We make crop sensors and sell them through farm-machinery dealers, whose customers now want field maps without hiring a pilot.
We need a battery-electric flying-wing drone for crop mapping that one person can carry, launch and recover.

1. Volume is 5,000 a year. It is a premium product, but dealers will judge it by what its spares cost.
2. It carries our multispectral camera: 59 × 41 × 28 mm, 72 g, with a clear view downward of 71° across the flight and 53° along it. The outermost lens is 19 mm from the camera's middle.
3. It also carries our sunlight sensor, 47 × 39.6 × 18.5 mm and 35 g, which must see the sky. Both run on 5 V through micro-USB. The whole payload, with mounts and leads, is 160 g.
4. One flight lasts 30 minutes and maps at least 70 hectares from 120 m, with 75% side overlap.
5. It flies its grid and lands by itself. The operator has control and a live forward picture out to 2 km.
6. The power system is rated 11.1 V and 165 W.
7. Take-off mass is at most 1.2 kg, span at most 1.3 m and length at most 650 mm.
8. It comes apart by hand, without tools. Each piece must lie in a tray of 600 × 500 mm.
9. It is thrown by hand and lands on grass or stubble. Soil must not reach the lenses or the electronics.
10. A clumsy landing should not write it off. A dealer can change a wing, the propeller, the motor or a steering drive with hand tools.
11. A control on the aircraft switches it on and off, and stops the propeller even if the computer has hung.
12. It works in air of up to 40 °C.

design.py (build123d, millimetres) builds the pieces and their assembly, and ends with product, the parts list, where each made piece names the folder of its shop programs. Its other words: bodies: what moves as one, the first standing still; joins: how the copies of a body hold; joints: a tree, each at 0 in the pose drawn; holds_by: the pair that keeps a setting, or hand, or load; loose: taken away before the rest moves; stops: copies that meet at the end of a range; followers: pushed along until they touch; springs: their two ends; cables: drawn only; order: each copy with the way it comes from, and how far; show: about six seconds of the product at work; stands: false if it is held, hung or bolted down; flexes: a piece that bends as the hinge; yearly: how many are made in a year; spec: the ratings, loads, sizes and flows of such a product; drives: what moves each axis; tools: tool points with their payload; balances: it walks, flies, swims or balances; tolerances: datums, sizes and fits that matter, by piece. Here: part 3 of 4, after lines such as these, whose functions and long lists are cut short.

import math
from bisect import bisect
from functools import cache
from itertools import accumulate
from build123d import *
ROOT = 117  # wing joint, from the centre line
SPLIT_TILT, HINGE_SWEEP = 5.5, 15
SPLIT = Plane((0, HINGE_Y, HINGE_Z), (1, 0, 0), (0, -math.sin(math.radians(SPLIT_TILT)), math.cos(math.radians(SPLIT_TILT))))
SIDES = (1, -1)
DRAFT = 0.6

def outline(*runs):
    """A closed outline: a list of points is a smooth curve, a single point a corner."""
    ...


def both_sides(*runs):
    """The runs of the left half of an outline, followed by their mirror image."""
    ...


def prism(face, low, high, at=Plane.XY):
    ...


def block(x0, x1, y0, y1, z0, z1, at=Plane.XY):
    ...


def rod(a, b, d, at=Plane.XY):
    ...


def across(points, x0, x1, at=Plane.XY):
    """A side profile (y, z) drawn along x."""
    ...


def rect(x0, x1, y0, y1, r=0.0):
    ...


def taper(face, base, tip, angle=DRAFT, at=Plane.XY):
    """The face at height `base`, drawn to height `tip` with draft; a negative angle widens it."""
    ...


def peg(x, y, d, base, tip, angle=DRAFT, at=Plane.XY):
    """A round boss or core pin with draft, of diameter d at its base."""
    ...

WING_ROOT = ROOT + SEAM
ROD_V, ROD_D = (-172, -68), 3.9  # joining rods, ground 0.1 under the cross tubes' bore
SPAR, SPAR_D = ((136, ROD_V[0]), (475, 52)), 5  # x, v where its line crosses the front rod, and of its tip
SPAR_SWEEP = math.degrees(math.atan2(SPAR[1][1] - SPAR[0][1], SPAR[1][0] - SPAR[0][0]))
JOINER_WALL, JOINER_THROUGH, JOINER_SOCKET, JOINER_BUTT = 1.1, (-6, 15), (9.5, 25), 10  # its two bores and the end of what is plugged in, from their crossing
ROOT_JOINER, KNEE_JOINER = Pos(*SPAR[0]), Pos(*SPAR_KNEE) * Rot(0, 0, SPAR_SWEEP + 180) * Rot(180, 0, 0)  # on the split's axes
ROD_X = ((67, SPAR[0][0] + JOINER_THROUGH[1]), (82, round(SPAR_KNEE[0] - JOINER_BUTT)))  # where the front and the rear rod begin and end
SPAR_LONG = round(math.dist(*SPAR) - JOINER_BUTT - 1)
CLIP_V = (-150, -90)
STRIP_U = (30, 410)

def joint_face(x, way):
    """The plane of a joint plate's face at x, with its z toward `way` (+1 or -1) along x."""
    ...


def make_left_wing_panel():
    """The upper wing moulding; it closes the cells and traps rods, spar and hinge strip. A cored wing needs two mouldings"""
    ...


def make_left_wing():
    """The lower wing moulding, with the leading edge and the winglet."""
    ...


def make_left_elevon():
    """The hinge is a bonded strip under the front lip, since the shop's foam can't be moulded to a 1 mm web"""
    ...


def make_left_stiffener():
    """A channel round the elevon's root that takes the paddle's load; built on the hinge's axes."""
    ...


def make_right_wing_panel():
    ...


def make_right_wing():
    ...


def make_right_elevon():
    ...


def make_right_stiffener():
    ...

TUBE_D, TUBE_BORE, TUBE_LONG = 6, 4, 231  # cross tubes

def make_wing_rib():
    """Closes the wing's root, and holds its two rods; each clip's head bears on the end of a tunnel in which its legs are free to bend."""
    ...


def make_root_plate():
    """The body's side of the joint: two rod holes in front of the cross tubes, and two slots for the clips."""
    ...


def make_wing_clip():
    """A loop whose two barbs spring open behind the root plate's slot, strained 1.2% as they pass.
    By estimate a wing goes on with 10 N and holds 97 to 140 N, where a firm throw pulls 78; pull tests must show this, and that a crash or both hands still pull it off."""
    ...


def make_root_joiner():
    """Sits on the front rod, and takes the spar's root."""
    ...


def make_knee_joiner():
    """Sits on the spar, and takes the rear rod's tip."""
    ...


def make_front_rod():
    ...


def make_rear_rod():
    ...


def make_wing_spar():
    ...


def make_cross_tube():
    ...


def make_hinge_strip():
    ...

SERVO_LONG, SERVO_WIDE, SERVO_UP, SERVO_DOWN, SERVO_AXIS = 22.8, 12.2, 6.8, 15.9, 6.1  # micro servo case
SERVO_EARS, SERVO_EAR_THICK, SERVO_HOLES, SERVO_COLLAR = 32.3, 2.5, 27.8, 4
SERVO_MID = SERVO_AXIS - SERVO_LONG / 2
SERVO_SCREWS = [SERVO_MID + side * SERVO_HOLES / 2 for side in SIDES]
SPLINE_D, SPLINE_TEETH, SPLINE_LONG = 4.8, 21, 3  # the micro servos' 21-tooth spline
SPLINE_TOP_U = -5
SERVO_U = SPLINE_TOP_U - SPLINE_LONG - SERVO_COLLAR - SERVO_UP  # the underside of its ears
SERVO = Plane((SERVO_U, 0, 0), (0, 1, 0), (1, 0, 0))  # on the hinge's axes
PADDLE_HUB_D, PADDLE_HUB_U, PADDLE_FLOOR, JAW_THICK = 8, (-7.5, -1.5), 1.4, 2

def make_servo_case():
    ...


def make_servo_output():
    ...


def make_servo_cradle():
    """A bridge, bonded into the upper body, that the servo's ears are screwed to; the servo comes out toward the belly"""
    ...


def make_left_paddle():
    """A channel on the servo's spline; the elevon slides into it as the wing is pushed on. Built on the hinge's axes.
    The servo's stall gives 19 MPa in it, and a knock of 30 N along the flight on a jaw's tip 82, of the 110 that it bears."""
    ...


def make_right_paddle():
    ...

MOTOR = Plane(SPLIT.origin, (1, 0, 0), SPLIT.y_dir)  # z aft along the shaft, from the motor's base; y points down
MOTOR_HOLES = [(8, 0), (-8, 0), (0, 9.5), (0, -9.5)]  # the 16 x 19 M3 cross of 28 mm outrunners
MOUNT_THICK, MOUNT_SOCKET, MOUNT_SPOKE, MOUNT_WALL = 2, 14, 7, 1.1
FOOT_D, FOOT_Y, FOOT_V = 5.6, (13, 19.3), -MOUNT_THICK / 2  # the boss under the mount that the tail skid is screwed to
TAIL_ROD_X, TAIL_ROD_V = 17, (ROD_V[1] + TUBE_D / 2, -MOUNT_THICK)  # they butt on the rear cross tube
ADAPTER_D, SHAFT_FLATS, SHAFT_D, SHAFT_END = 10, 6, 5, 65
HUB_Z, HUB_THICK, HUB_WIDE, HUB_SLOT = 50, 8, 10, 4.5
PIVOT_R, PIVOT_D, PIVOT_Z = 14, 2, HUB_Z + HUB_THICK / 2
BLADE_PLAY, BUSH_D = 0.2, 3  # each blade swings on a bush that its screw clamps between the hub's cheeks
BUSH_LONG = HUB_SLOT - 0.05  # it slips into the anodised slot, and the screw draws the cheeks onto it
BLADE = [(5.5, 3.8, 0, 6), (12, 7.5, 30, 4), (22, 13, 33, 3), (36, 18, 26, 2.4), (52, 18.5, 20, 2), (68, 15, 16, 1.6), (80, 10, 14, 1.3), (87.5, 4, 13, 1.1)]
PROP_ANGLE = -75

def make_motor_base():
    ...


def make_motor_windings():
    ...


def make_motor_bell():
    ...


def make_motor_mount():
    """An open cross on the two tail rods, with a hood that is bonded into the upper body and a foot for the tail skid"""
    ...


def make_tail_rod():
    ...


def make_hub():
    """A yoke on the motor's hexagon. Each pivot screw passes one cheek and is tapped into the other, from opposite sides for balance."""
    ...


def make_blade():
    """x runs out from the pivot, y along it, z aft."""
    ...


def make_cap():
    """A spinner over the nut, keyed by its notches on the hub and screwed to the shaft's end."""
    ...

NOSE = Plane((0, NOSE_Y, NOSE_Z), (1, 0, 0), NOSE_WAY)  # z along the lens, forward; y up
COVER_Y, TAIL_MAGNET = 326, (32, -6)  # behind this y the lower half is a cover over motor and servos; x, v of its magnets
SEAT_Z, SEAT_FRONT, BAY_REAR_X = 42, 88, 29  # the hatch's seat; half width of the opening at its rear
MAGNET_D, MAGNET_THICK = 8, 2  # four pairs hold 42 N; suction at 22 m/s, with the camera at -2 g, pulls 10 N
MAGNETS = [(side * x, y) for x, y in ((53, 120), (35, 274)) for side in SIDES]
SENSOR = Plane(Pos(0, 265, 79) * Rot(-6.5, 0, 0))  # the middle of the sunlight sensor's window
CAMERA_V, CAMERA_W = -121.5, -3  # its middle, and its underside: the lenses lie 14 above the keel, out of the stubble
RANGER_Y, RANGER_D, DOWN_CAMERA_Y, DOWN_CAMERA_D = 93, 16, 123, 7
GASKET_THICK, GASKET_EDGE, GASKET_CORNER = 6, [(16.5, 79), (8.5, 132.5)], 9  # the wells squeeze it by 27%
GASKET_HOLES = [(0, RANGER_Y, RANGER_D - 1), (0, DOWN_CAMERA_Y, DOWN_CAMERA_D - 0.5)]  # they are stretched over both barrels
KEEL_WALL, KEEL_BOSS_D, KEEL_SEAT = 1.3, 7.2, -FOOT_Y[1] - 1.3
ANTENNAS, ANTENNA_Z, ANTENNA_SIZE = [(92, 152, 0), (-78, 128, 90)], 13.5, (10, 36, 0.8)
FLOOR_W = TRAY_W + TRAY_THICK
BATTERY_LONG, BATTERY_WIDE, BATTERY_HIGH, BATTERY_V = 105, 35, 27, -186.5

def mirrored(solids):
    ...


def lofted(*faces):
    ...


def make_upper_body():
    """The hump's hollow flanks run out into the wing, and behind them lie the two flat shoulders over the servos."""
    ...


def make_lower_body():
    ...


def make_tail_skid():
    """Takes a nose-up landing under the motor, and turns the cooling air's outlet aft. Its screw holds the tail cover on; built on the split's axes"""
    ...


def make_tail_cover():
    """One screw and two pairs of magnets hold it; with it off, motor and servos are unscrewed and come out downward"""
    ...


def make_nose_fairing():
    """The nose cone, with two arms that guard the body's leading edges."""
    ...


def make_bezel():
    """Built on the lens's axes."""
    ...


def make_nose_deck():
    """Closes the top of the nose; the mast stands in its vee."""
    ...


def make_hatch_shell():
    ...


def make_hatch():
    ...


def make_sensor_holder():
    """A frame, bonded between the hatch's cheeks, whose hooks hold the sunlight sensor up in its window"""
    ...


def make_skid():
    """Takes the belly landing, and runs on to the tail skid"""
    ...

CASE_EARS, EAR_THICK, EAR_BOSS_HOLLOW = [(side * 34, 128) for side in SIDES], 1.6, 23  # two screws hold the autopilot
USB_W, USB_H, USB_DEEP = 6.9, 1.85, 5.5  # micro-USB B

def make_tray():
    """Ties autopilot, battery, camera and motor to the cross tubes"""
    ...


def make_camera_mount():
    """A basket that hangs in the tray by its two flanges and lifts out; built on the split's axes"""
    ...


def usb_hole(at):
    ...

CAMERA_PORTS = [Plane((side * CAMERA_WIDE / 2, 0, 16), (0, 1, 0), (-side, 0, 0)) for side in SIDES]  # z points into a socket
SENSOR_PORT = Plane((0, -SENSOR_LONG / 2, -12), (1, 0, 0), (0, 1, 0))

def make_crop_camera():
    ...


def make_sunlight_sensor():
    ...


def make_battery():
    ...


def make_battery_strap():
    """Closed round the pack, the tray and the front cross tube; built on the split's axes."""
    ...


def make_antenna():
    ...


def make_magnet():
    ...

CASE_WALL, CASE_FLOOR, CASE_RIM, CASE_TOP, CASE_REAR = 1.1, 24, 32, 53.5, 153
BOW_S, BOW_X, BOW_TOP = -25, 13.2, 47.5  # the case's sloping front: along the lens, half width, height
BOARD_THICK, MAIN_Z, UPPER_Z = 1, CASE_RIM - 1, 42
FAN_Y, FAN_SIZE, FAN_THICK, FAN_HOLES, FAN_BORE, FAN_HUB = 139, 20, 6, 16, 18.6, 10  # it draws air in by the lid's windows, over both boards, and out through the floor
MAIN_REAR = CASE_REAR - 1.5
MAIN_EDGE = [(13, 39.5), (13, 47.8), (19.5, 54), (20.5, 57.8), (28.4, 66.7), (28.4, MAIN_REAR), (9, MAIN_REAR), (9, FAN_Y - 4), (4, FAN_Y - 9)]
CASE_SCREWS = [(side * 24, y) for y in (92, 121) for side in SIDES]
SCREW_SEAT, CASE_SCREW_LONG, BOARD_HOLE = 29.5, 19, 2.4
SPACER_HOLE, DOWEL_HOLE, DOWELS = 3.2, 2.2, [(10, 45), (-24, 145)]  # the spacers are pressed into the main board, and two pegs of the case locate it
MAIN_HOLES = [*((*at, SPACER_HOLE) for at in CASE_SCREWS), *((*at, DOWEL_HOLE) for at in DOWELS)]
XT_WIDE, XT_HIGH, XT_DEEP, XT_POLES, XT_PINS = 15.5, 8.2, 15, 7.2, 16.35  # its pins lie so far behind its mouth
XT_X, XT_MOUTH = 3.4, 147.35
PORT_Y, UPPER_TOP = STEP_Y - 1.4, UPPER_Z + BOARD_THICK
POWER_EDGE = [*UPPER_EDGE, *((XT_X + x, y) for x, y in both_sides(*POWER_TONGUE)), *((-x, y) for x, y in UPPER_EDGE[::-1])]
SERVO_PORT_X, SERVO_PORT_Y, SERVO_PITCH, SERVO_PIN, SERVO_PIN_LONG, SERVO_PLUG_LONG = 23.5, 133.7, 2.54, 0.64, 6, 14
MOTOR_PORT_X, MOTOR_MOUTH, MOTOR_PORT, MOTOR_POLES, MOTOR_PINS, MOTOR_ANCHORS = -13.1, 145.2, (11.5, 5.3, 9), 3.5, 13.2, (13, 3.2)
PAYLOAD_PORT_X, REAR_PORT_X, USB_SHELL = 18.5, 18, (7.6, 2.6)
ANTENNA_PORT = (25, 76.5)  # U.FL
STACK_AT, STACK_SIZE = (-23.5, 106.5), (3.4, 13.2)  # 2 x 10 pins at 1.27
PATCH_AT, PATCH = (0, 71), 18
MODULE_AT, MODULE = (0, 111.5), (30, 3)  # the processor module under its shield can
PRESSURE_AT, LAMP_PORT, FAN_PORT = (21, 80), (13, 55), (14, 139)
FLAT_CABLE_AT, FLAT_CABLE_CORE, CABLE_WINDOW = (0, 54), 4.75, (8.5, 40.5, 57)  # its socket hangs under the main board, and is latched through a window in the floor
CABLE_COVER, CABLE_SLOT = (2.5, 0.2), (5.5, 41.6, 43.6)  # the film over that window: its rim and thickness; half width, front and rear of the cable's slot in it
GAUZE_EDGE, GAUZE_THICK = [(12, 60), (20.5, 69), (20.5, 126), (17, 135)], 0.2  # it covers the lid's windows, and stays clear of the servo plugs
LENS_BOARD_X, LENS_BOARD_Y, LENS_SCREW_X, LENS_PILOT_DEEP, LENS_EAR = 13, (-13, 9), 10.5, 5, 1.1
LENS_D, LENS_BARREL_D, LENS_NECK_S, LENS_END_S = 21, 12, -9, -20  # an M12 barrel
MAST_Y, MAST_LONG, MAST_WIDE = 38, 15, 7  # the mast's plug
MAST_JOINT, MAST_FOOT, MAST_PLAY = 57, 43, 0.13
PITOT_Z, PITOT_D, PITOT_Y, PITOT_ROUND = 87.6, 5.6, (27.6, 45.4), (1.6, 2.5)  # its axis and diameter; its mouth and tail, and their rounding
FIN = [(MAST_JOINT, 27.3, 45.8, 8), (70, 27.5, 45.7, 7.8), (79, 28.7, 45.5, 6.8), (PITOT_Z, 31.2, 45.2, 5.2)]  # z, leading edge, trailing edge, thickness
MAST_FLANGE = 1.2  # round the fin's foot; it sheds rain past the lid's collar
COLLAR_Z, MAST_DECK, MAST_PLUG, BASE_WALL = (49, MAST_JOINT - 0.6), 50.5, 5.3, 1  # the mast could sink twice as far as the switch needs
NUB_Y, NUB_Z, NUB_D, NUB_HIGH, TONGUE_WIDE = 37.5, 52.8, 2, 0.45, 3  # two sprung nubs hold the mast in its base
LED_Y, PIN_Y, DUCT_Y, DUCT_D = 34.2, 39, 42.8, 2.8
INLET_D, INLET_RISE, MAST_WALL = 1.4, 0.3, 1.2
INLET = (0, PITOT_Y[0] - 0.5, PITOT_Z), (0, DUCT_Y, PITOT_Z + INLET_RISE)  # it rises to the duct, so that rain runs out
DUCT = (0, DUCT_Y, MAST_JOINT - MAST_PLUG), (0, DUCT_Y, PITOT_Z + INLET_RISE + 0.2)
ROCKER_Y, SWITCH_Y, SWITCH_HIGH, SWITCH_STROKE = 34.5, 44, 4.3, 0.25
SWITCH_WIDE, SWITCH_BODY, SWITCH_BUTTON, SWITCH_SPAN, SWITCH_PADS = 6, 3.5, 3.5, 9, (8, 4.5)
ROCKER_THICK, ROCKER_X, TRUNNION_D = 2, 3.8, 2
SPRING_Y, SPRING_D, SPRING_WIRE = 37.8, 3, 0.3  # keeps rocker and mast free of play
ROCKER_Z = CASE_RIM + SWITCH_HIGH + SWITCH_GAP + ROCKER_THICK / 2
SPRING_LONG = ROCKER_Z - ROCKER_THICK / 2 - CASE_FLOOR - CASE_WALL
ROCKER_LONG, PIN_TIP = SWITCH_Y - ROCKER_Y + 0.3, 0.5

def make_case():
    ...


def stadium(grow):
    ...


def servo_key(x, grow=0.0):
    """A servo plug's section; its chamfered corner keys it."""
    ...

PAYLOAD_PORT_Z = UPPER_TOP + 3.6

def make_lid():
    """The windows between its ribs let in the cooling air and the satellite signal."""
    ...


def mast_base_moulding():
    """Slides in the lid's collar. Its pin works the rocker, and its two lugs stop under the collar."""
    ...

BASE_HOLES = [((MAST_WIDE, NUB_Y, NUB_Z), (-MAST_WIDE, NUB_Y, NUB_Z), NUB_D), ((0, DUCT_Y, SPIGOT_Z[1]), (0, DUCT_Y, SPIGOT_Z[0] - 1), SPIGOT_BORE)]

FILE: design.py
def make_mast_base():
    with BuildPart() as base:
        add(mast_base_moulding())
        add([rod(*hole) for hole in BASE_HOLES], mode=Mode.SUBTRACT)
    return base.part


def pitot_tube():
    with BuildPart() as tube:
        with BuildSketch(Plane.XY.offset(PITOT_Z)) as half:
            add(rect(0, PITOT_D / 2, *PITOT_Y))
            for y, r in zip(PITOT_Y, PITOT_ROUND):
                fillet(half.vertices().sort_by_distance((PITOT_D / 2, y, 0))[0], r)
        revolve(axis=Axis((0, 0, PITOT_Z), (0, 1, 0)))
    return tube.part


def lamp_room():
    """The hollow over the lamp; it narrows with the fin"""
    front, rear = MAST_Y - MAST_LONG / 2 + MAST_WALL, DUCT_Y - DUCT_D / 2 - 0.7
    rows = [(MAST_JOINT - MAST_PLUG, front, MAST_WIDE - 2 * MAST_WALL), (FIN[1][0], front + 0.2, MAST_WIDE - 2 * MAST_WALL - 0.4),
            (PITOT_Z - INLET_D / 2 - MAST_WALL, FIN[-1][1] + MAST_WALL, FIN[-1][3] - 2 * MAST_WALL)]
    return lofted(*(rect(-wide / 2, wide / 2, y, rear - 0.2 * k, wide / 2 - 0.4).moved(Pos(0, 0, z)) for k, (z, y, wide) in enumerate(rows)))


def mast_moulding():
    """Air intake, power button and status lamp; it plugs into its base and breaks away from it."""
    with BuildPart() as mast:
        for z, front, rear, thick in FIN:
            with BuildSketch(Plane.XY.offset(z)), Locations((0, (front + rear) / 2)):
                SlotOverall(rear - front, thick, rotation=90)
        loft()
        _, front, rear, thick = FIN[0]
        with BuildSketch(Plane.XY.offset(MAST_JOINT)), Locations((0, (front + rear) / 2)):
            SlotOverall(rear - front + 2 * MAST_FLANGE, thick + 2 * MAST_FLANGE, rotation=90)
        extrude(amount=MAST_WALL)
        add([pitot_tube(), taper(stadium(0), MAST_JOINT, MAST_JOINT - MAST_PLUG, 0.5)])
        add(lamp_room(), mode=Mode.SUBTRACT)
        slits = [NUB_Y + way * (TONGUE_WIDE + 1) / 2 for way in SIDES]
        add([taper(rect(-MAST_WIDE, MAST_WIDE, y - 0.55, y + 0.55), MAST_JOINT - MAST_PLUG, MAST_JOINT) for y in slits], mode=Mode.SUBTRACT)
        add(mirrored([peg(NUB_Y, NUB_Z, NUB_D + 0.1, MAST_WIDE / 2 - 0.1, MAST_WIDE / 2 + NUB_HIGH, 50, Plane.YZ)]))
    return mast.part


def make_mast():
    with BuildPart() as mast:
        add(mast_moulding())
        add([rod(*INLET, INLET_D), rod(*DUCT, DUCT_D), peg(0, DUCT_Y, DUCT_D, DUCT[1][2], DUCT[1][2] + 0.75, 59)], mode=Mode.SUBTRACT)
    return mast.part


def make_sensor_gasket():
    """Soft foam under the case, which closes round ranger and ground camera and on top of their wells"""
    with BuildPart() as gasket:
        with BuildSketch() as plan:
            add(outline(*both_sides(*GASKET_EDGE)))
            fillet(plan.vertices(), GASKET_CORNER)
            for x, y, d in GASKET_HOLES:
                with Locations((x, y)):
                    Circle(d / 2, mode=Mode.SUBTRACT)
        extrude(amount=GASKET_THICK)
    return gasket.part


def make_cable_cover():
    """A stick-on film under the case's floor; the flat cable is threaded through its slot"""
    (wide, front, rear), (rim, thick), (half, *slot) = CABLE_WINDOW, CABLE_COVER, CABLE_SLOT
    with BuildPart() as film:
        add(prism(rect(-wide - rim, wide + rim, front - rim, rear + rim, 2), CASE_FLOOR - thick, CASE_FLOOR))
        add(prism(rect(-half, half, *slot, 0.5), CASE_FLOOR - 1, CASE_FLOOR + 1), mode=Mode.SUBTRACT)
    return film.part


def make_rocker():
    """Passes the mast's push on to the switch; its pivot is the x axis."""
    with BuildPart() as rocker:
        add(prism(rect(-ROCKER_X, ROCKER_X, -1.2, ROCKER_LONG, 0.5), -ROCKER_THICK / 2, ROCKER_THICK / 2))
        add(rod((-ROCKER_X - 2.2, 0, 0), (ROCKER_X + 2.2, 0, 0), TRUNNION_D - 0.04))
        add(peg(0, SPRING_Y - ROCKER_Y, SPRING_D - 0.8, -ROCKER_THICK / 2, -ROCKER_THICK / 2 - 1.2, 12))
    return rocker.part


def make_rocker_spring():
    with BuildPart() as spring:
        add(rod((0, 0, 0), (0, 0, SPRING_LONG), SPRING_D))
        Hole(SPRING_D / 2 - SPRING_WIRE)
    return spring.part


def make_lens_holder():
    """Built on the lens's axes; it covers the imager, and the lens is focused and glued in it."""
    foot = BOW_S + BOARD_THICK
    with BuildPart() as holder:
        add([taper(rect(-8, 8, -8, 8, 1), foot, foot + 4.5), peg(0, 0, LENS_BARREL_D + 2.8, foot + 4.5, LENS_NECK_S - 1),
             prism(rect(-LENS_BOARD_X, LENS_BOARD_X, -2.6, 2.6, 2.4), foot, foot + LENS_EAR)])
        add([taper(rect(-6.8, 6.8, -6.8, 6.8, 0.5), foot, foot + 3.3), peg(0, 0, LENS_BARREL_D + 0.04, foot + 3, LENS_NECK_S, -DRAFT)], mode=Mode.SUBTRACT)
        add([rod((side * LENS_SCREW_X, 0, foot), (side * LENS_SCREW_X, 0, foot + 2), BOARD_HOLE) for side in SIDES], mode=Mode.SUBTRACT)
    return holder.part


def make_lens():
    r = LENS_D / 2
    with BuildPart() as lens:
        with BuildSketch(Plane.XZ):
            with BuildLine():
                Polyline((0, 1), (0, LENS_END_S), (LENS_BARREL_D / 2, LENS_END_S), (LENS_BARREL_D / 2, LENS_NECK_S), (8, LENS_NECK_S), (8, -6.5), (r, -6), (r, -2), (r - 1, -2))
                RadiusArc((r - 1, -2), (0, 1), -16.6)
            make_face()
        revolve(axis=Axis.Z)
    return lens.part


def board(face, holes):
    with BuildPart() as bare:
        add(prism(face, 0, BOARD_THICK))
        add([rod((x, y, 0), (x, y, BOARD_THICK), d) for x, y, d in holes], mode=Mode.SUBTRACT)
    return bare.part


POWER_HOLES = [(*at, BOARD_HOLE) for at in CASE_SCREWS]
LENS_HOLES = [(side * LENS_SCREW_X, 0, BOARD_HOLE) for side in SIDES]


def make_main_board():
    """Processor module, on-off controller, flight sensors and ranger; its rear notch is the fan's inlet."""
    return board(outline(*both_sides(*MAIN_EDGE)), MAIN_HOLES)


def make_power_board():
    """The second level: motor bridge, converters, servo outputs, radio and satellite receiver."""
    return board(outline(*POWER_EDGE), POWER_HOLES)


def make_camera_board():
    return board(rect(-LENS_BOARD_X, LENS_BOARD_X, *LENS_BOARD_Y), LENS_HOLES)


# ---------------------------------------------------------------- bought electrical parts and screws, to their catalogue sizes
GRIP = 0.02  # a side, by which a plug is drawn into its socket's contacts


def unit(solids, holes=()):
    with BuildPart() as part:
        add(solids)
        if holes:
            add(holes, mode=Mode.SUBTRACT)
    return part.part


def centred(wide, long, z0, z1):
    return block(-wide / 2, wide / 2, -long / 2, long / 2, z0, z1)


def make_spacer():
    return unit([rod((0, 0, 0), (0, 0, UPPER_Z - CASE_RIM), 4.5), rod((0, 0, 0), (0, 0, 0.1 - BOARD_THICK), SPACER_HOLE + 0.08)], rod((0, 0, -2), (0, 0, 20), BOARD_HOLE))


def make_blade_bush():
    return unit(rod((0, -BUSH_LONG / 2, 0), (0, BUSH_LONG / 2, 0), BUSH_D), rod((0, -HUB_SLOT, 0), (0, HUB_SLOT, 0), PIVOT_D + 0.1))


def make_switch_body():
    side, span = SWITCH_WIDE / 2, SWITCH_SPAN / 2
    leg = [(side - 0.3, 1), (side - 0.3, 1.3), (side + 0.7, 1.3), (side + 0.7, 0.3), (span, 0.3), (span, 0), (side + 0.4, 0), (side + 0.4, 1)]
    with BuildPart() as body:
        add([centred(SWITCH_WIDE, SWITCH_WIDE, 0, SWITCH_BODY - 0.4), centred(SWITCH_WIDE - 0.3, SWITCH_WIDE - 0.3, SWITCH_BODY - 0.4, SWITCH_BODY)])
        with Locations((0, 0, SWITCH_BODY + 0.1)), GridLocations(0.76 * SWITCH_WIDE, 0.76 * SWITCH_WIDE, 2, 2):
            Cylinder(0.07 * SWITCH_WIDE, 0.2)  # the pegs that rivet its steel cover on
        with Locations((0, 0, SWITCH_BODY)):
            Hole(SWITCH_BUTTON / 2 + 0.1, 1.3)
        for way in SIDES:
            with BuildSketch(Plane.XZ.offset(way * SWITCH_PADS[1] / 2)):
                add(outline(*leg))
                mirror(about=Plane.YZ)
            extrude(amount=0.35, both=True)
    return body.part


def make_switch_button():
    with BuildPart() as button:
        add(rod((0, 0, SWITCH_BODY - 0.8), (0, 0, SWITCH_HIGH), SWITCH_BUTTON))
        chamfer(button.edges().sort_by(Axis.Z)[-1], 0.15)
    return button.part


def make_lamp():
    return unit([centred(3, 0.5, -4, 0), rod((0, 0, 0), (0, 0, 1), 3.8), rod((0, 0, 1), (0, 0, 3.7), 3), Solid.make_sphere(1.5, Plane.XY.offset(3.7), 0, 90)])


def make_pressure_sensor():
    return unit([centred(8, 8, 0, 7), rod((0, -4, 5), (0, -8, 5), 2)], rod((0, -2, 5), (0, -8, 5), 1))


def make_ranger():
    return unit(rod((0, 0, 0), (0, 0, -12), RANGER_D), rod((0, 0, -11), (0, 0, -12), RANGER_D - 2))


def make_ground_camera():
    return unit([centred(8.5, 8.5, -5, 0), rod((0, 0, -5), (0, 0, -10), DOWN_CAMERA_D)], peg(0, 0, 4, -10, -9, 45))


def make_processor_module():
    wide, high = MODULE
    return unit([centred(wide, wide, 0, 1), centred(wide - 2, wide - 2, 1, high)])


def make_fan_frame():
    """It blows toward -z."""
    with BuildPart() as frame:
        add(prism(rect(-FAN_SIZE / 2, FAN_SIZE / 2, -FAN_SIZE / 2, FAN_SIZE / 2, 2), 0, FAN_THICK))
        Hole(FAN_BORE / 2)
        with GridLocations(FAN_HOLES, FAN_HOLES, 2, 2):
            Hole(0.8)
        add([rod((0, 0, 0), (0, 0, 0.8), FAN_HUB), centred(1.5, FAN_SIZE, 0, 0.8), rod((0, 0, 0), (0, 0, 3), 2)])
    return frame.part


def make_fan_rotor():
    with BuildPart() as rotor:
        add(rod((0, 0, 1.1), (0, 0, FAN_THICK - 0.6), FAN_HUB))
        with PolarLocations(0, 7):
            add(across([(-2, 1.4), (-1.3, 1.4), (2, FAN_THICK - 1), (1.3, FAN_THICK - 1)], FAN_HUB / 2 - 1, FAN_BORE / 2 - 0.6))
        add(rod((0, 0, 0), (0, 0, 3), 2.06), mode=Mode.SUBTRACT)
    return rotor.part


def wire_key(z0, z1, grow=0.0):
    x, y = 1.5 + grow, 0.9 + grow
    return prism(outline((-x, -y), (x, -y), (x, y - 0.5), (x - 0.5, y), (-x, y)), z0, z1)


def make_wire_socket():
    return unit(centred(4, 2.9, 0, 4.25), wire_key(1.3, 4.25))

def make_wire_plug():
    return unit([wire_key(1.3, 4.25, GRIP), centred(5, 2.4, 4.25, 6.3)])


def make_lid_gauze():
    """It is woven, and drawn here as a plain sheet."""
    return unit(prism(outline(*both_sides(*GAUZE_EDGE)), CASE_TOP, CASE_TOP + GAUZE_THICK))


def make_patch_antenna():
    return unit([prism(rect(-PATCH / 2, PATCH / 2, -PATCH / 2, PATCH / 2, 2), 0, 4), rod((0, 1.5, 4), (0, 1.5, 4.6), 2)])


def make_stack_header():
    return unit([centred(*STACK_SIZE, 0, 5.6), centred(1.7 + 2 * GRIP, STACK_SIZE[1] - 1.4, 5.6, 8.6)])


def make_stack_socket():
    return unit(centred(*STACK_SIZE, -4.4, 0), centred(1.7, STACK_SIZE[1] - 1.4, -4.4, -1.2))


def make_antenna_socket():
    return unit([centred(2.6, 2.6, 0, 0.2), rod((0, 0, 0), (0, 0, 1.3), 2)])


def make_antenna_plug():
    return unit([rod((0, 0, 0.4), (0, 0, 2.5), 2.8), block(0, 4, -0.7, 0.7, 1.4, 2.5)], rod((0, 0, 0), (0, 0, 1.3), 2))


# Sockets and plugs: the mouth lies at z = 0, z points into the socket, and y is up.
def make_usb_socket():
    return unit(centred(*USB_SHELL, 0, USB_DEEP - 0.5), usb_hole(Plane.XY.offset(-1.2)))


def make_payload_socket():
    return unit(block(-3.8, 3.8, UPPER_TOP - PAYLOAD_PORT_Z, 1.3, 0, USB_DEEP - 0.5), usb_hole(Plane.XY.offset(-1.4)))


def make_usb_plug():
    """z = 0 is the front of its grip."""
    return unit([centred(USB_W, USB_H + 2 * GRIP, 0, USB_DEEP), prism(rect(-5.3, 5.3, -3.5, 3.5, 2), -13, 0), peg(0, 0, 5.5, -13, -17, 10)])


def make_angled_plug():
    """Its lead leaves upward, and keeps the battery plug free for the fingers."""
    return unit([centred(USB_W, USB_H + 2 * GRIP, 0, USB_DEEP), prism(rect(-5, 5, -3.5, 8, 2), -7, 0), rod((0, 8, -3.5), (0, 12, -3.5), 4.5)])


def xt60(grow, z0, z1):
    """The chamfered side, at -x, is the minus pole."""
    x, y = XT_WIDE / 2 + grow, XT_HIGH / 2 + grow
    return prism(outline((x, -y), (x, y), (2.6 - x, y), (-x, y - 2.4), (-x, 2.4 - y), (2.6 - x, -y)), z0, z1)


XT_GRIP, XT_CUPS = 8.5, 4.5


def make_battery_socket():
    """Two bent pins are soldered through the power board."""
    pins = [rod((x, -XT_HIGH / 2, XT_PINS), (x, 1.2, XT_PINS), 2.4) + rod((x, 0, XT_DEEP), (x, 0, XT_PINS), 2) for x in (-XT_POLES / 2, XT_POLES / 2)]
    return unit([xt60(0, 0, XT_DEEP), *pins], xt60(-0.8, 0, 7.5))


def make_battery_plug():
    cups = [rod((x, 0, -XT_GRIP), (x, 0, -XT_GRIP - XT_CUPS), 4.5) for x in (-XT_POLES / 2, XT_POLES / 2)]
    return unit([xt60(GRIP - 0.8, 0, 7.5), xt60(0, -XT_GRIP, 0), *cups])


def motor_key(z0, z1, grow=0.0):
    x, y = MOTOR_PORT[0] / 2 - 0.7 + grow, MOTOR_PORT[1] / 2 - 0.7 + grow
    return prism(outline((-x, -y), (x, -y), (x, y - 1), (x - 1, y), (-x, y)), z0, z1)


def make_motor_socket():
    """Three bent pins and two anchor legs are soldered through the power board."""
    (wide, high, deep), (apart, behind) = MOTOR_PORT, MOTOR_ANCHORS
    pins = [rod((x, -high / 2, MOTOR_PINS), (x, 0.8, MOTOR_PINS), 1.6) + rod((x, 0, deep), (x, 0, MOTOR_PINS), 1.5) for x in (-MOTOR_POLES, 0, MOTOR_POLES)]
    return unit([centred(wide, high, 0, deep), block(-apart / 2 - 0.2, apart / 2 + 0.2, -high / 2, 0, behind - 1, behind + 1), *pins], motor_key(0, 5))


MOTOR_GRIP = 8.5


def make_motor_plug():
    wide, high, _ = MOTOR_PORT
    return unit([motor_key(0, 5, GRIP), prism(rect(0.2 - wide / 2, wide / 2 - 0.2, 0.15 - high / 2, high / 2 - 0.15, 2), -MOTOR_GRIP, 0)])


def servo_pins(columns, long, grow=0.0):
    return [Pos(a * SERVO_PITCH, b * SERVO_PITCH) * centred(SERVO_PIN + 2 * grow, SERVO_PIN + 2 * grow, 0, long) for a in columns for b in (-1, 0, 1)]


def make_servo_socket():
    """z = 0 is the top of its base, where the plug seats."""
    return unit([centred(3 * SERVO_PITCH, 3 * SERVO_PITCH, -SERVO_PITCH, 0), *servo_pins((-1, 0, 1), SERVO_PIN_LONG)])


def make_servo_plug():
    return unit(prism(servo_key(0), 0, SERVO_PLUG_LONG), servo_pins((0,), SERVO_PIN_LONG + 0.5, -GRIP))


def screw(d, long, head, high, crown, tip=0.0):
    """A screw with a rounded head and a cross recess; tip: the length of a tapping screw's point."""
    with BuildPart() as part:
        add([rod((0, 0, 0), (0, 0, high), head), rod((0, 0, 0), (0, 0, tip - long), d)])
        chamfer(part.edges().sort_by(Axis.Z)[-1], crown)
        if tip:
            add(Solid.make_cone(d / 2, 0.2, tip, Plane((0, 0, tip - long), z_dir=(0, 0, -1))))
        add([centred(a, b, high / 2, high) for a, b in ((0.9 * d, 0.25 * d), (0.25 * d, 0.9 * d))], mode=Mode.SUBTRACT)
    return part.part


def socket_screw(d, long, head, high, crown, key):
    with BuildPart() as part:
        add([rod((0, 0, 0), (0, 0, high), head), rod((0, 0, 0), (0, 0, -long), d)])
        chamfer(part.edges().sort_by(Axis.Z)[-1], crown)
        with BuildSketch(Plane.XY.offset(high)):
            RegularPolygon(key / 2, 6, major_radius=False)
        extrude(amount=-0.6 * high, mode=Mode.SUBTRACT)
    return part.part


def make_case_screw():
    return screw(2.2, CASE_SCREW_LONG, 4.2, 1.8, 0.7, 1.8)


def make_small_screw():
    return screw(2.2, 6.5, 4.2, 1.8, 0.7, 1.8)


def make_servo_screw():
    return screw(2, 8, 3.8, 1.66, 0.6, 1.6)


def make_shaft_screw():
    return screw(2, 5, 4, 1.6, 0.8)


def make_motor_screw():
    return socket_screw(3, 5, 5.7, 1.65, 1.3, 2)


def make_pivot_screw():
    return socket_screw(PIVOT_D, HUB_WIDE, 3.8, 2, 0.15, 1.5)


def make_hub_nut():
    with BuildPart() as nut:
        with BuildSketch():
            RegularPolygon(4, 6, major_radius=False)
        extrude(amount=4.7)
        add(peg(0, 0, 7.5, 4.7, 6.2, 20))
        Hole(SHAFT_D / 2)
    return nut.part


# ---------------------------------------------------------------- places
LIFT = -(MOTOR.location * Rot(0, 0, PROP_ANGLE + 180) * Pos(PIVOT_R + BLADE[-1][0], -BLADE[-1][1] / 2, PIVOT_Z - 1)).position.Z
AIR = Pos(0, 0, LIFT)
ON_SPLIT, ON_MOTOR, ON_NOSE, ON_SENSOR = (AIR * plane.location for plane in (SPLIT, MOTOR, NOSE, SENSOR))
ON_PROP = ON_MOTOR * Rot(0, 0, PROP_ANGLE)
ON_BLADES = [ON_PROP * Rot(0, 0, turn) * Pos(PIVOT_R, 0, PIVOT_Z) for turn in (0, 180)]
ON_HINGE = {side: ON_SPLIT * Pos(side * ROOT, 0, 0) * Rot(0, 0, side * HINGE_SWEEP) for side in SIDES}
OUTBOARD = {1: Rot(0, 0, 0), -1: Rot(0, 180, 0)}  # turns a left-hand place over for the right
ON_SERVO = {side: ON_HINGE[side] * OUTBOARD[side] * SERVO.location for side in SIDES}
ON_CRADLE = {1: ON_SERVO[1], -1: ON_SERVO[-1] * Pos(2 * SERVO_MID, 0, 0) * Rot(0, 0, 180)}  # both open toward the belly
ON_CAMERA = ON_SPLIT * Pos(0, CAMERA_V, CAMERA_W)
ON_BATTERY = ON_SPLIT * Pos(0, BATTERY_V, FLOOR_W)
ON_MAIN, ON_UPPER = AIR * Pos(0, 0, CASE_RIM), AIR * Pos(0, 0, UPPER_TOP)
ON_MAGNETS = [*(AIR * Pos(x, y, z) for z in (SEAT_Z - MAGNET_THICK, SEAT_Z) for x, y in MAGNETS),
              *(ON_SPLIT * Pos(side * TAIL_MAGNET[0], TAIL_MAGNET[1], w) for w in (0, -MAGNET_THICK) for side in SIDES)]
OVER = Rot(180, 0, 0)


def along(a, b):
    """The place of a rod that starts at a and points to b, on the split's axes."""
    return ON_SPLIT * Plane((*a, 0), z_dir=(b[0] - a[0], b[1] - a[1], 0)).location


def port(x, y, z):
    """A socket that opens aft."""
    return AIR * Plane((x, y, z), (1, 0, 0), (0, -1, 0)).location


BATTERY_PORT = port(XT_X, XT_MOUTH, UPPER_TOP + XT_HIGH / 2)
MOTOR_SOCKET = port(MOTOR_PORT_X, MOTOR_MOUTH, UPPER_TOP + MOTOR_PORT[1] / 2)
SERVO_SOCKET = {side: ON_UPPER * Pos(side * SERVO_PORT_X, SERVO_PORT_Y, SERVO_PITCH) for side in SIDES}
PAYLOAD_SOCKET = port(PAYLOAD_PORT_X, PORT_Y, PAYLOAD_PORT_Z)
PAYLOAD_PLUG = PAYLOAD_SOCKET * Pos(0, 0, -1.6)
USB_PLUGS = [*(ON_CAMERA * at.location for at in CAMERA_PORTS), ON_SENSOR * SENSOR_PORT.location]
ON_PRESSURE = ON_MAIN * Pos(*PRESSURE_AT, 0) * Rot(0, 0, -90)
WIRE_PORTS = [ON_MAIN * Pos(*at, 0) for at in (LAMP_PORT, FAN_PORT)]
ON_FAN = AIR * Pos(0, FAN_Y, MAIN_Z - FAN_THICK)
ON_ANTENNA_PORT = {side: ON_UPPER * Pos(side * ANTENNA_PORT[0], ANTENNA_PORT[1], 0) * Rot(0, 0, 90 - 90 * side) for side in SIDES}

if __name__ == "__main__":
    wing_rib, root_plate, clip, strip, blade, magnet = make_wing_rib(), make_root_plate(), make_wing_clip(), make_hinge_strip(), make_blade(), make_magnet()
    small_screw, shaft_screw, usb_plug = make_small_screw(), make_shaft_screw(), make_usb_plug()
    assembly = Compound(children=[
        AIR * make_lower_body(),  # Lower body-1
        AIR * make_upper_body(),  # Upper body-1
        AIR * make_tail_cover(),  # Tail cover-1
        AIR * make_nose_fairing(),  # Nose fairing-1
        AIR * make_nose_deck(),  # Nose deck-1
        ON_NOSE * make_bezel(),  # Lens bezel-1
        AIR * make_skid(),  # Belly skid-1
        ON_SPLIT * make_tail_skid(),  # Tail skid-1
        ON_SPLIT * Pos(0, FOOT_V, KEEL_SEAT) * OVER * small_screw,  # Skid screw-1
        AIR * make_tray(),  # Tray-1
        *[along((-TUBE_LONG / 2, v), (0, v)) * make_cross_tube() for v in ROD_V],  # Cross tube
        *[AIR * joint_face(side * ROOT, -side).location * root_plate for side in SIDES],  # Root plate
        *[AIR * Pos(x, y, ANTENNA_Z) * Rot(0, 0, turn) * make_antenna() for x, y, turn in ANTENNAS],  # Antenna
        *[place * magnet for place in ON_MAGNETS],  # Magnet
        AIR * make_hatch(),  # Hatch-1
        AIR * make_hatch_shell(),  # Hatch shell-1
        ON_SENSOR * make_sensor_holder(),  # Sensor holder-1
        ON_SENSOR * make_sunlight_sensor(),  # Sunlight sensor-1
        ON_SPLIT * Pos(0, CAMERA_V, 0) * make_camera_mount(),  # Camera mount-1
        ON_CAMERA * make_crop_camera(),  # Crop camera-1
        ON_BATTERY * make_battery(),  # Battery-1
        ON_SPLIT * make_battery_strap(),  # Battery strap-1
        PAYLOAD_PLUG * make_angled_plug(),  # Angled USB plug-1
        *[place * usb_plug for place in USB_PLUGS],  # USB plug
        AIR * make_left_wing(),  # Left wing-1
        AIR * make_right_wing(),  # Right wing-1
        AIR * make_left_wing_panel(),  # Left wing panel-1
        AIR * make_right_wing_panel(),  # Right wing panel-1
        AIR * make_left_elevon(),  # Left elevon-1
        AIR * make_right_elevon(),  # Right elevon-1
        ON_HINGE[1] * make_left_stiffener(),  # Left stiffener-1
        ON_HINGE[-1] * make_right_stiffener(),  # Right stiffener-1
        *[ON_HINGE[side] * Pos(min(side * u for u in STRIP_U), 0, 0) * strip for side in SIDES],  # Hinge strip
        *[AIR * joint_face(side * WING_ROOT, side).location * wing_rib for side in SIDES],  # Wing rib
        *[ON_SPLIT * Pos(side * WING_ROOT, v, 0) * OUTBOARD[side] * clip for side in SIDES for v in CLIP_V],  # Wing clip
        *[along((side * ROD_X[0][0], ROD_V[0]), (side * ROD_X[0][1], ROD_V[0])) * make_front_rod() for side in SIDES],  # Front rod
        *[along((side * ROD_X[1][0], ROD_V[1]), (side * ROD_X[1][1], ROD_V[1])) * make_rear_rod() for side in SIDES],  # Rear rod
        *[along(*((side * x, v) for x, v in SPAR)) * Pos(0, 0, JOINER_BUTT) * make_wing_spar() for side in SIDES],  # Wing spar
        *[ON_SPLIT * OUTBOARD[side] * ROOT_JOINER * make_root_joiner() for side in SIDES],  # Root joiner
        *[ON_SPLIT * OUTBOARD[side] * KNEE_JOINER * make_knee_joiner() for side in SIDES],  # Knee joiner
        *[ON_CRADLE[side] * make_servo_cradle() for side in SIDES],  # Servo cradle
        *[ON_SERVO[side] * make_servo_case() for side in SIDES],  # Servo
        *[ON_SERVO[side] * make_servo_output() for side in SIDES],  # Servo output
        *[ON_SERVO[side] * Pos(x, 0, SERVO_EAR_THICK) * make_servo_screw() for side in SIDES for x in SERVO_SCREWS],  # Servo screw
        ON_HINGE[1] * make_left_paddle(),  # Left paddle-1
        ON_HINGE[-1] * make_right_paddle(),  # Right paddle-1
        *[ON_SERVO[side] * Pos(0, 0, SPLINE_TOP_U + PADDLE_FLOOR - SERVO_U) * shaft_screw for side in SIDES],  # Paddle screw
        *[along(*((side * TAIL_ROD_X, v) for v in TAIL_ROD_V)) * make_tail_rod() for side in SIDES],  # Tail rod
        ON_MOTOR * make_motor_mount(),  # Motor mount-1
        ON_MOTOR * make_motor_base(),  # Motor base-1
        ON_MOTOR * make_motor_windings(),  # Motor windings-1
        ON_PROP * make_motor_bell(),  # Motor bell-1
        *[ON_MOTOR * Pos(x, y, -MOUNT_THICK) * OVER * make_motor_screw() for x, y in MOTOR_HOLES],  # Motor screw
        ON_PROP * Pos(0, 0, PIVOT_Z) * make_hub(),  # Hub-1
        *[place * blade for place in ON_BLADES],  # Blade
        *[place * make_blade_bush() for place in ON_BLADES],  # Blade bush
        *[place * Pos(0, HUB_WIDE / 2, 0) * Rot(-90, 0, 0) * make_pivot_screw() for place in ON_BLADES],  # Pivot screw
        ON_PROP * Pos(0, 0, HUB_Z + HUB_THICK) * make_hub_nut(),  # Hub nut-1
        ON_PROP * make_cap(),  # Spinner cap-1
        ON_PROP * Pos(0, 0, SHAFT_END + 1.2) * shaft_screw,  # Cap screw-1
        AIR * make_case(),  # Autopilot case-1
        AIR * make_lid(),  # Autopilot lid-1
        AIR * Pos(0, 0, CASE_FLOOR - GASKET_THICK) * make_sensor_gasket(),  # Sensor gasket-1
        AIR * make_cable_cover(),  # Cable cover-1
        AIR * make_lid_gauze(),  # Lid gauze-1
        ON_FAN * make_fan_frame(),  # Fan frame-1
        ON_FAN * make_fan_rotor(),  # Fan rotor-1
        *[AIR * Pos(x, y, SCREW_SEAT) * OVER * make_case_screw() for x, y in CASE_SCREWS],  # Case screw
        *[ON_MAIN * Pos(x, y, 0) * small_screw for x, y in CASE_EARS],  # Autopilot screw
        *[ON_MAIN * Pos(x, y, 0) * make_spacer() for x, y in CASE_SCREWS],  # Board spacer
        AIR * Pos(0, 0, MAIN_Z) * make_main_board(),  # Main board-1
        ON_MAIN * Pos(0, SWITCH_Y, 0) * make_switch_body(),  # Power switch-1
        ON_MAIN * Pos(0, SWITCH_Y, 0) * make_switch_button(),  # Switch button-1
        ON_PRESSURE * make_pressure_sensor(),  # Airspeed sensor-1
        ON_MAIN * Pos(*MODULE_AT, 0) * make_processor_module(),  # Processor module-1
        *[place * make_wire_socket() for place in WIRE_PORTS],  # Wire socket
        *[place * make_wire_plug() for place in WIRE_PORTS],  # Wire plug
        ON_MAIN * Pos(*STACK_AT, 0) * make_stack_header(),  # Stack header-1
        AIR * Pos(0, RANGER_Y, MAIN_Z) * make_ranger(),  # Ultrasonic ranger-1
        AIR * Pos(0, DOWN_CAMERA_Y, MAIN_Z) * make_ground_camera(),  # Ground camera-1
        *[port(side * REAR_PORT_X, MAIN_REAR, CASE_RIM + USB_SHELL[1] / 2) * make_usb_socket() for side in SIDES],  # Rear socket
        AIR * Pos(0, 0, UPPER_Z) * make_power_board(),  # Power board-1
        AIR * Pos(*STACK_AT, UPPER_Z) * make_stack_socket(),  # Stack socket-1
        ON_UPPER * Pos(*PATCH_AT, 0) * make_patch_antenna(),  # Satellite antenna-1
        BATTERY_PORT * make_battery_socket(),  # Battery socket-1
        BATTERY_PORT * make_battery_plug(),  # Battery plug-1
        MOTOR_SOCKET * make_motor_socket(),  # Motor socket-1
        MOTOR_SOCKET * make_motor_plug(),  # Motor plug-1
        *[SERVO_SOCKET[side] * make_servo_socket() for side in SIDES],  # Servo socket
        *[SERVO_SOCKET[side] * make_servo_plug() for side in SIDES],  # Servo plug
        PAYLOAD_SOCKET * make_payload_socket(),  # Payload socket-1
        *[ON_ANTENNA_PORT[side] * make_antenna_socket() for side in SIDES],  # Antenna socket
        *[ON_ANTENNA_PORT[side] * make_antenna_plug() for side in SIDES],  # Antenna plug
        ON_NOSE * Pos(0, 0, BOW_S) * make_camera_board(),  # Camera board-1
        ON_NOSE * make_lens_holder(),  # Lens holder-1
        ON_NOSE * make_lens(),  # Lens-1
        *[ON_NOSE * Pos(side * LENS_SCREW_X, 0, BOW_S + BOARD_THICK + LENS_EAR) * small_screw for side in SIDES],  # Lens screw
        AIR * Pos(0, ROCKER_Y, ROCKER_Z) * make_rocker(),  # Rocker-1
        AIR * Pos(0, SPRING_Y, CASE_FLOOR + CASE_WALL) * make_rocker_spring(),  # Rocker spring-1
        AIR * make_mast_base(),  # Mast base-1
        AIR * Pos(0, LED_Y, MAST_DECK - 1) * make_lamp(),  # Status lamp-1
        AIR * make_mast(),  # Mast-1
    ])


# ---------------------------------------------------------------- product
def spot(place, x=0.0, y=0.0, z=0.0):
    return [round(c, 3) for c in (place * Pos(x, y, z)).position]


def way(place, x, y, z):
    return [round(c, 5) for c in (place * Pos(x, y, z)).position - place.position]


def made(name, material, finish, **more):
    return {name: {"folder": name.lower().replace(" ", "_"), "material": material, "finish": finish, **more}}


def bought(name, what, material, finish, grams, **more):
    return {name: {"bought": what, "material": material, "finish": finish, "grams": grams, **more}}


def copies(name, *numbers):
    return [f"{name}-{n}" for n in numbers]


def put(names, towards=None, travel=30, **more):
    step = {"put": [names] if isinstance(names, str) else names, **more}
    return {**step, "from": towards, "travel": travel} if towards else step


def tapped(d, pitch, start, end, male=False):
    return {"male": male, "d": d, "pitch": pitch, "from": start, "to": end}


def lead(d, finish, *points):
    """A cable through (place, direction), or (place, direction, body) off the airframe."""
    return {"d": d, "finish": finish, "through": [[p[2] if len(p) > 2 else "airframe", p[0], p[1]] for p in points]}


WHITE, BLACK = "#f2f2f0 plastic", "#202022 plastic"
UP, DOWN, AFT, FORE = [0, 0, 1], [0, 0, -1], [0, 1, 0], [0, -1, 0]
OFF_SPLIT, UNDER_SPLIT, THRUST, LOOK = way(ON_SPLIT, 0, 0, 1), way(ON_SPLIT, 0, 0, -1), way(ON_MOTOR, 0, 0, 1), way(ON_NOSE, 0, 0, 1)
HANDS = [("Left", 1, 1), ("Right", -1, 2)]  # name, side, copy number
MOTOR_NAME = "brushless outrunner motor 2212, 1280 KV, 11.1 V 15 A, with propeller adapter"
SERVO_NAME = "hobby servo micro 13 g, metal gears, 5 V, 0.25 N m"
SWITCH_NAME = "tactile switch 6 x 6 x 4.3, surface mount, 1.6 N"
FAN_NAME = "axial fan 20 x 20 x 6, 5 V 0.3 W, 2.5 m3/h"
SERVO_TOP = SERVO_UP + SERVO_COLLAR + SPLINE_LONG


def wing_steps(hand, side, n):
    out, clips = [side, 0, 0], copies("Wing clip", 2 * n - 1, 2 * n)
    spar = way(ON_SPLIT * OUTBOARD[side] * Rot(0, 0, SPAR_SWEEP), 1, 0, 0)
    return [
        {"group": f"{hand} frame", "steps": [put(f"Wing rib-{n}"), put(clips, out, 25), put(f"Front rod-{n}", out, 70), put(f"Root joiner-{n}", out), put(f"Wing spar-{n}", spar),
                                             put(f"Knee joiner-{n}", spar, 260), put(f"Rear rod-{n}", [-side, 0, 0], 190)]},
        {"group": f"{hand} flap", "steps": [put(f"{hand} elevon-1"), put(f"{hand} stiffener-1", way(ON_HINGE[side], -side * 0.707, 0.707, 0), 40), put(f"Hinge strip-{n}", UNDER_SPLIT, 20)]},
        {"group": f"{hand} wing", "steps": [put(f"{hand} wing-1"), put(f"@{hand} frame", OFF_SPLIT, 50),
                                            put(f"@{hand} flap", OFF_SPLIT, 40), put(f"{hand} wing panel-1", UP, 60)]},
        put(f"@{hand} wing", out, 70)]


def servo_steps(hand, side, n):
    out = way(ON_SERVO[side], 0, 0, 1)
    return [put([f"Servo-{n}", f"Servo output-{n}"], UNDER_SPLIT, 40), put(copies("Servo screw", 2 * n - 1, 2 * n), out, 40), put(f"{hand} paddle-1", out), put(f"Paddle screw-{n}", out, 40)]


def blade_steps(n, place):
    pivot = way(place, 0, 1, 0)
    return [{"group": f"blade {n}", "steps": [put(f"Blade-{n}"), put(f"Blade bush-{n}", pivot)]}, put(f"@blade {n}", way(place, 1, 0, 0)), put(f"Pivot screw-{n}", pivot)]


def servo_wire(side, k, finish):
    """One of the three cores, which lie side by side."""
    up, servo = 1.1 * k, ON_SERVO[side]
    return lead(1, finish, (spot(SERVO_SOCKET[side], 0, SERVO_PITCH * k, SERVO_PLUG_LONG), UP), (spot(AIR, side * 31, 135.5 + 1.6 * k, 64.5), [side, 0.4, -0.1]),
                (spot(AIR, side * (41 + up), 146, 51), [side * 0.3, 0.4, -1]),
                (spot(AIR, side * 54, 156, 31 + up), [side, 0.3, -0.3]), (spot(AIR, side * 71, 195, 27 + up), AFT), (spot(AIR, side * 68, 290, 33 + up), AFT),
                (spot(servo, -14, side * up, -SERVO_DOWN - 16), way(servo, 0.5, 0, 1)), (spot(servo, -13, side * up, -SERVO_DOWN), way(servo, 0, 0, 1)))


def usb_lead(a, b, *between, body="airframe"):
    return lead(2.4, "black rubber", (spot(a, 0, 0, -17), way(a, 0, 0, -1)), *between, (spot(b, 0, 0, -17), way(b, 0, 0, 1), body))


product = {
    "name": "Flying-wing crop-mapping drone",
    "yearly": 5000,
    "pieces": {
        **made("Lower body", "foam", BLACK), **made("Upper body", "foam", BLACK), **made("Tail cover", "foam", BLACK), **made("Hatch", "foam", BLACK),
        **made("Left wing", "foam", WHITE), **made("Right wing", "foam", WHITE),
        **made("Left wing panel", "foam", BLACK), **made("Right wing panel", "foam", BLACK),
        **made("Left elevon", "foam", BLACK), **made("Right elevon", "foam", BLACK),
        **made("Nose fairing", "ASA", WHITE), **made("Nose deck", "ASA", WHITE), **made("Lens bezel", "ASA", WHITE),
        **made("Hatch shell", "ASA", WHITE), **made("Belly skid", "ASA", BLACK),
        **made("Tray", "PA6", BLACK), **made("Root plate", "PA6", BLACK), **made("Wing rib", "PA6", BLACK), **made("Wing clip", "acetal (POM)", BLACK),
        **made("Tail skid", "PA6", BLACK), **made("Sensor gasket", "foam", "dark grey foam"),
        **made("Cable cover", "PET", BLACK, flexible=True),
        **made("Left stiffener", "PA6", BLACK), **made("Right stiffener", "PA6", BLACK),
        **made("Left paddle", "PA6-GF30", BLACK), **made("Right paddle", "PA6-GF30", BLACK),
        **made("Hinge strip", "PET", BLACK, flexible=True), **made("Servo cradle", "PA6", BLACK),
        **made("Motor mount", "PA6-GF30", BLACK), **made("Blade", "PA6-GF30", BLACK), **made("Spinner cap", "PA6", BLACK),
        **made("Hub", "aluminium 6061-T6", "black anodised", threads=[tapped(PIVOT_D, 0.4, [s * PIVOT_R, -s * HUB_SLOT / 2, 0], [s * PIVOT_R, -s * HUB_WIDE / 2, 0]) for s in SIDES]),
        **made("Sensor holder", "ABS", BLACK), **made("Camera mount", "ABS", BLACK),
        **made("Autopilot case", "PC-ABS", "dark grey plastic"), **made("Autopilot lid", "PC-ABS", "dark grey plastic"),
        **made("Root joiner", "PA6-GF30", BLACK), **made("Knee joiner", "PA6-GF30", BLACK), **made("Lens holder", "PC-ABS", BLACK),
        **made("Mast", "PC", "#9be02c plastic"), **made("Mast base", "PA6", BLACK), **made("Rocker", "acetal (POM)", "white plastic"),
        **made("Rocker spring", "stainless steel 304", "stainless steel"),
        **made("Main board", "FR4", "green"), **made("Power board", "FR4", "green"), **made("Camera board", "FR4", "green"),
        **bought("Cross tube", f"pultruded carbon tube 6 x 4, cut to {TUBE_LONG}", "carbon fibre", BLACK, 5.6),
        **bought("Wing spar", f"pultruded carbon tube 5 x 3.5, cut to {SPAR_LONG}", "carbon fibre", BLACK, 6.1),
        **bought("Front rod", "pultruded carbon rod 3.9, cut to 84", "carbon fibre", BLACK, 1.5),
        **bought("Rear rod", f"pultruded carbon rod 3.9, cut to {ROD_X[1][1] - ROD_X[1][0]}", "carbon fibre", BLACK, 3.7),
        **bought("Tail rod", "pultruded carbon rod 3.9, cut to 63", "carbon fibre", BLACK, 1.2),
        **bought("Motor base", MOTOR_NAME, "aluminium 7075", "black anodised", 7.4, threads=[tapped(3, 0.5, [x, y, 0], [x, y, 4]) for x, y in MOTOR_HOLES]),
        **bought("Motor windings", MOTOR_NAME, "copper on silicon steel", "copper", 22.3),
        **bought("Motor bell", MOTOR_NAME, "aluminium and steel", "grey anodised", 27,
                 threads=[tapped(SHAFT_D, 0.8, [0, 0, HUB_Z + HUB_THICK - 1], [0, 0, SHAFT_END], male=True), tapped(2, 0.4, [0, 0, SHAFT_END], [0, 0, SHAFT_END - 5])]),
        **bought("Servo", SERVO_NAME, "pa6, glass-filled", BLACK, 12.7),
        **bought("Servo output", SERVO_NAME, "brass", "brass", 0.7, threads=[tapped(2, 0.4, [0, 0, SERVO_TOP], [0, 0, SERVO_TOP - 5])]),
        **bought("Battery", "lithium polymer battery pack 3S 11.1 V 2700 mAh 25 A, with protection board and thermistor", "lithium polymer cells", "dark grey plastic", 210),
        **bought("Crop camera", "multispectral camera 59 x 41 x 28, four bands and colour, 5 V 5 W", "polycarbonate", BLACK, 72),
        **bought("Sunlight sensor", "sunlight sensor 47 x 39.6 x 18.5, 5 V 1 W", "polycarbonate", "#38383c plastic", 35),
        **bought("Lens", "fisheye lens M12, 180 degrees", "glass", "#10141e plastic", 8),
        **bought("Antenna", "printed dual-band antenna 2.4 and 5 GHz, 36 x 10", "FR4", "green", 0.6),
        **bought("Satellite antenna", "ceramic GNSS patch antenna 18 x 18 x 4", "ceramic", "#c9b79a plastic", 5.5),
        **bought("Airspeed sensor", "differential pressure sensor 1 kPa, 3.3 V, one barbed port", "pps", BLACK, 0.8),
        **bought("Ultrasonic ranger", "ultrasonic transducer 40 kHz, 16 x 12, plastic housing", "abs", BLACK, 1.2),
        **bought("Ground camera", "VGA camera module 8.5 x 8.5, 3.3 V", "lcp", BLACK, 0.8),
        **bought("Processor module", "video processor module 30 x 30, shielded, with 14 MP image processor, H.264 encoder, 1 GB DRAM and 32 GB flash, 5 V 1.8 W", "FR4", "tin", 5),
        **bought("Fan frame", FAN_NAME, "pbt", BLACK, 1.5), **bought("Fan rotor", FAN_NAME, "pbt", BLACK, 0.9),
        **bought("Wire socket", "JST SH board socket, 2 pins, 1 A", "pa6", "white plastic", 0.06), **bought("Wire plug", "JST SH cable plug, 2 pins, 1 A", "pa6", "white plastic", 0.03),
        **bought("Battery strap", "hook-and-loop strap 12 x 180", "fabric", BLACK, 1.3, flexible=True),
        **bought("Lid gauze", "polyester gauze with 0.2 mm openings, cut to 41 x 75", "fabric", BLACK, 0.2, flexible=True),
        **bought("Power switch", SWITCH_NAME, "pa6", BLACK, 0.25), **bought("Switch button", SWITCH_NAME, "pom", "grey plastic", 0.03),
        **bought("Stack header", "board-to-board header 2 x 10, 1.27", "lcp", BLACK, 0.5), **bought("Stack socket", "board-to-board socket 2 x 10, 1.27", "lcp", BLACK, 0.4),
        **bought("Battery socket", "XT60PW-M right-angle board socket, 30 A", "pa6", "yellow plastic", 3.5), **bought("Battery plug", "XT60 cable plug, 30 A", "pa6", "yellow plastic", 3.5),

        **bought("Motor socket", "MR30PW-M right-angle three-pole board socket, 15 A", "pa6", "yellow plastic", 1), **bought("Motor plug", "MR30 three-pole cable plug, 15 A", "pa6", "yellow plastic", 1.2),
        **bought("Servo socket", "upright pin header 3 x 3, 2.54, 3 A", "pbt", BLACK, 1), **bought("Servo plug", "keyed servo plug, 3 pins, 2.54, 3 A", "pbt", BLACK, 0.4),
        **bought("Rear socket", "micro-USB B socket", "stainless steel 304", "nickel", 0.2), **bought("Payload socket", "micro-USB B socket, raised, 3 A", "stainless steel 304", "nickel", 0.4),
        **bought("USB plug", "micro-USB B plug, moulded on its lead, 3 A", "pvc", BLACK, 2),
        **bought("Angled USB plug", "micro-USB B plug, angled up, moulded on its lead, 3 A", "pvc", BLACK, 2),
        **bought("Antenna socket", "U.FL socket", "brass", "gold", 0.02), **bought("Antenna plug", "U.FL plug on 1.13 coax", "brass", "gold", 0.05),
        **bought("Blade bush", f"spacer bush 2.1 x 3 x {BUSH_LONG:g}, length within 0.01", "brass", "brass", 0.14),
        **bought("Board spacer", "nylon shoulder spacer 2.4 x 4.5 x 10", "pa6", "white plastic", 0.13),
        "Status lamp": {"bought": "LED 3", "finish": "clear"},
        "Magnet": {"bought": f"MAGNET {MAGNET_D}x{MAGNET_THICK}"},
        "Case screw": {"bought": f"TAPPING 2.2x{CASE_SCREW_LONG}"},
        "Autopilot screw": {"bought": "TAPPING 2.2x6.5"},
        "Servo screw": {"bought": "TAPPING 2x8"},
        "Skid screw": {"bought": "TAPPING 2.2x6.5"},
        "Lens screw": {"bought": "TAPPING 2.2x6.5"},
        "Paddle screw": {"bought": "ISO7045 M2x5"},
        "Cap screw": {"bought": "ISO7045 M2x5"},
        "Motor screw": {"bought": "ISO7380 M3x5"},
        "Pivot screw": {"bought": f"ISO4762 M2x{HUB_WIDE}"},
        "Hub nut": {"bought": "ISO7040 M5"},
    },
    "bodies": {
        "airframe": ["Lower body-1"],
        **{f"{hand.lower()} elevon": [f"{hand} elevon-1", f"{hand} stiffener-1", f"{hand} paddle-1", f"Servo output-{n}", f"Paddle screw-{n}"] for hand, _, n in HANDS},
        "propeller": ["Motor bell-1", "Hub-1", "Hub nut-1", "Spinner cap-1", "Cap screw-1", *copies("Pivot screw", 1, 2), *copies("Blade bush", 1, 2)],
        "blade 1": ["Blade-1"],
        "blade 2": ["Blade-2"],
        "hatch": ["Hatch-1", "Hatch shell-1", "Sensor holder-1", "Sunlight sensor-1", "USB plug-3", *copies("Magnet", 5, 6, 7, 8)],
        "mast": ["Mast base-1", "Mast-1", "Status lamp-1"],
        "rocker": ["Rocker-1"],
        "switch": ["Switch button-1"],
        "fan": ["Fan rotor-1"],
    },
    "joins": [
        *[[a, b, "glue"] for a, b in [
            ("Upper body-1", "Lower body-1"), ("Nose fairing-1", "Upper body-1"), ("Nose fairing-1", "Lower body-1"), ("Lens bezel-1", "Nose fairing-1"),
            ("Nose deck-1", "Upper body-1"), ("Belly skid-1", "Lower body-1"), ("Hatch shell-1", "Hatch-1"), ("Sensor holder-1", "Hatch-1"),
            ("Motor mount-1", "Upper body-1"), ("Lens-1", "Lens holder-1"), ("Status lamp-1", "Mast base-1"), ("Tray-1", "Lower body-1"),
            ("Tail skid-1", "Tail cover-1"), ("Sensor gasket-1", "Autopilot case-1"),
            ("Cable cover-1", "Autopilot case-1"), ("Lid gauze-1", "Autopilot lid-1"),
            *((f"Magnet-{n}", foam) for foam, numbers in (("Upper body-1", (1, 2, 3, 4, 9, 10)), ("Hatch-1", (5, 6, 7, 8)), ("Tail cover-1", (11, 12))) for n in numbers)]],
        *[[a, b, "glue"] for hand, _, n in HANDS for a, b in [
            (f"Cross tube-{n}", "Tray-1"), (f"Cross tube-{n}", "Root plate-1"), (f"Cross tube-{n}", "Root plate-2"), (f"Root plate-{n}", "Lower body-1"),
            (f"Root plate-{n}", "Upper body-1"), (f"Tail rod-{n}", "Tray-1"), (f"Tail rod-{n}", "Motor mount-1"), (f"Antenna-{n}", "Lower body-1"),
            (f"Servo cradle-{n}", "Upper body-1"),
            (f"{hand} wing panel-1", f"{hand} wing-1"), (f"Wing rib-{n}", f"{hand} wing-1"), (f"Wing rib-{n}", f"{hand} wing panel-1"),
            (f"Front rod-{n}", f"Wing rib-{n}"), (f"Rear rod-{n}", f"Wing rib-{n}"), (f"Rear rod-{n}", f"{hand} wing-1"), (f"Wing spar-{n}", f"{hand} wing-1"),
            (f"Root joiner-{n}", f"Front rod-{n}"), (f"Root joiner-{n}", f"Wing spar-{n}"), (f"Knee joiner-{n}", f"Wing spar-{n}"), (f"Knee joiner-{n}", f"Rear rod-{n}"),
            (f"Hinge strip-{n}", f"{hand} wing-1"), (f"Hinge strip-{n}", f"{hand} elevon-1"), (f"{hand} stiffener-1", f"{hand} elevon-1")]],
        *[[f"Wing clip-{k}", f"Root plate-{(k + 1) // 2}", "snap"] for k in range(1, 5)],
        ["Mast-1", "Mast base-1", "snap"],  # a ramped detent, 0.35 deep a side, that lets go in a crash
        ["Sunlight sensor-1", "Sensor holder-1", "snap"],
        *[["Battery strap-1", held, "tie"] for held in ("Battery-1", "Cross tube-1")],
        *[[spacer, "Main board-1", "press"] for spacer in copies("Board spacer", 1, 2, 3, 4)],
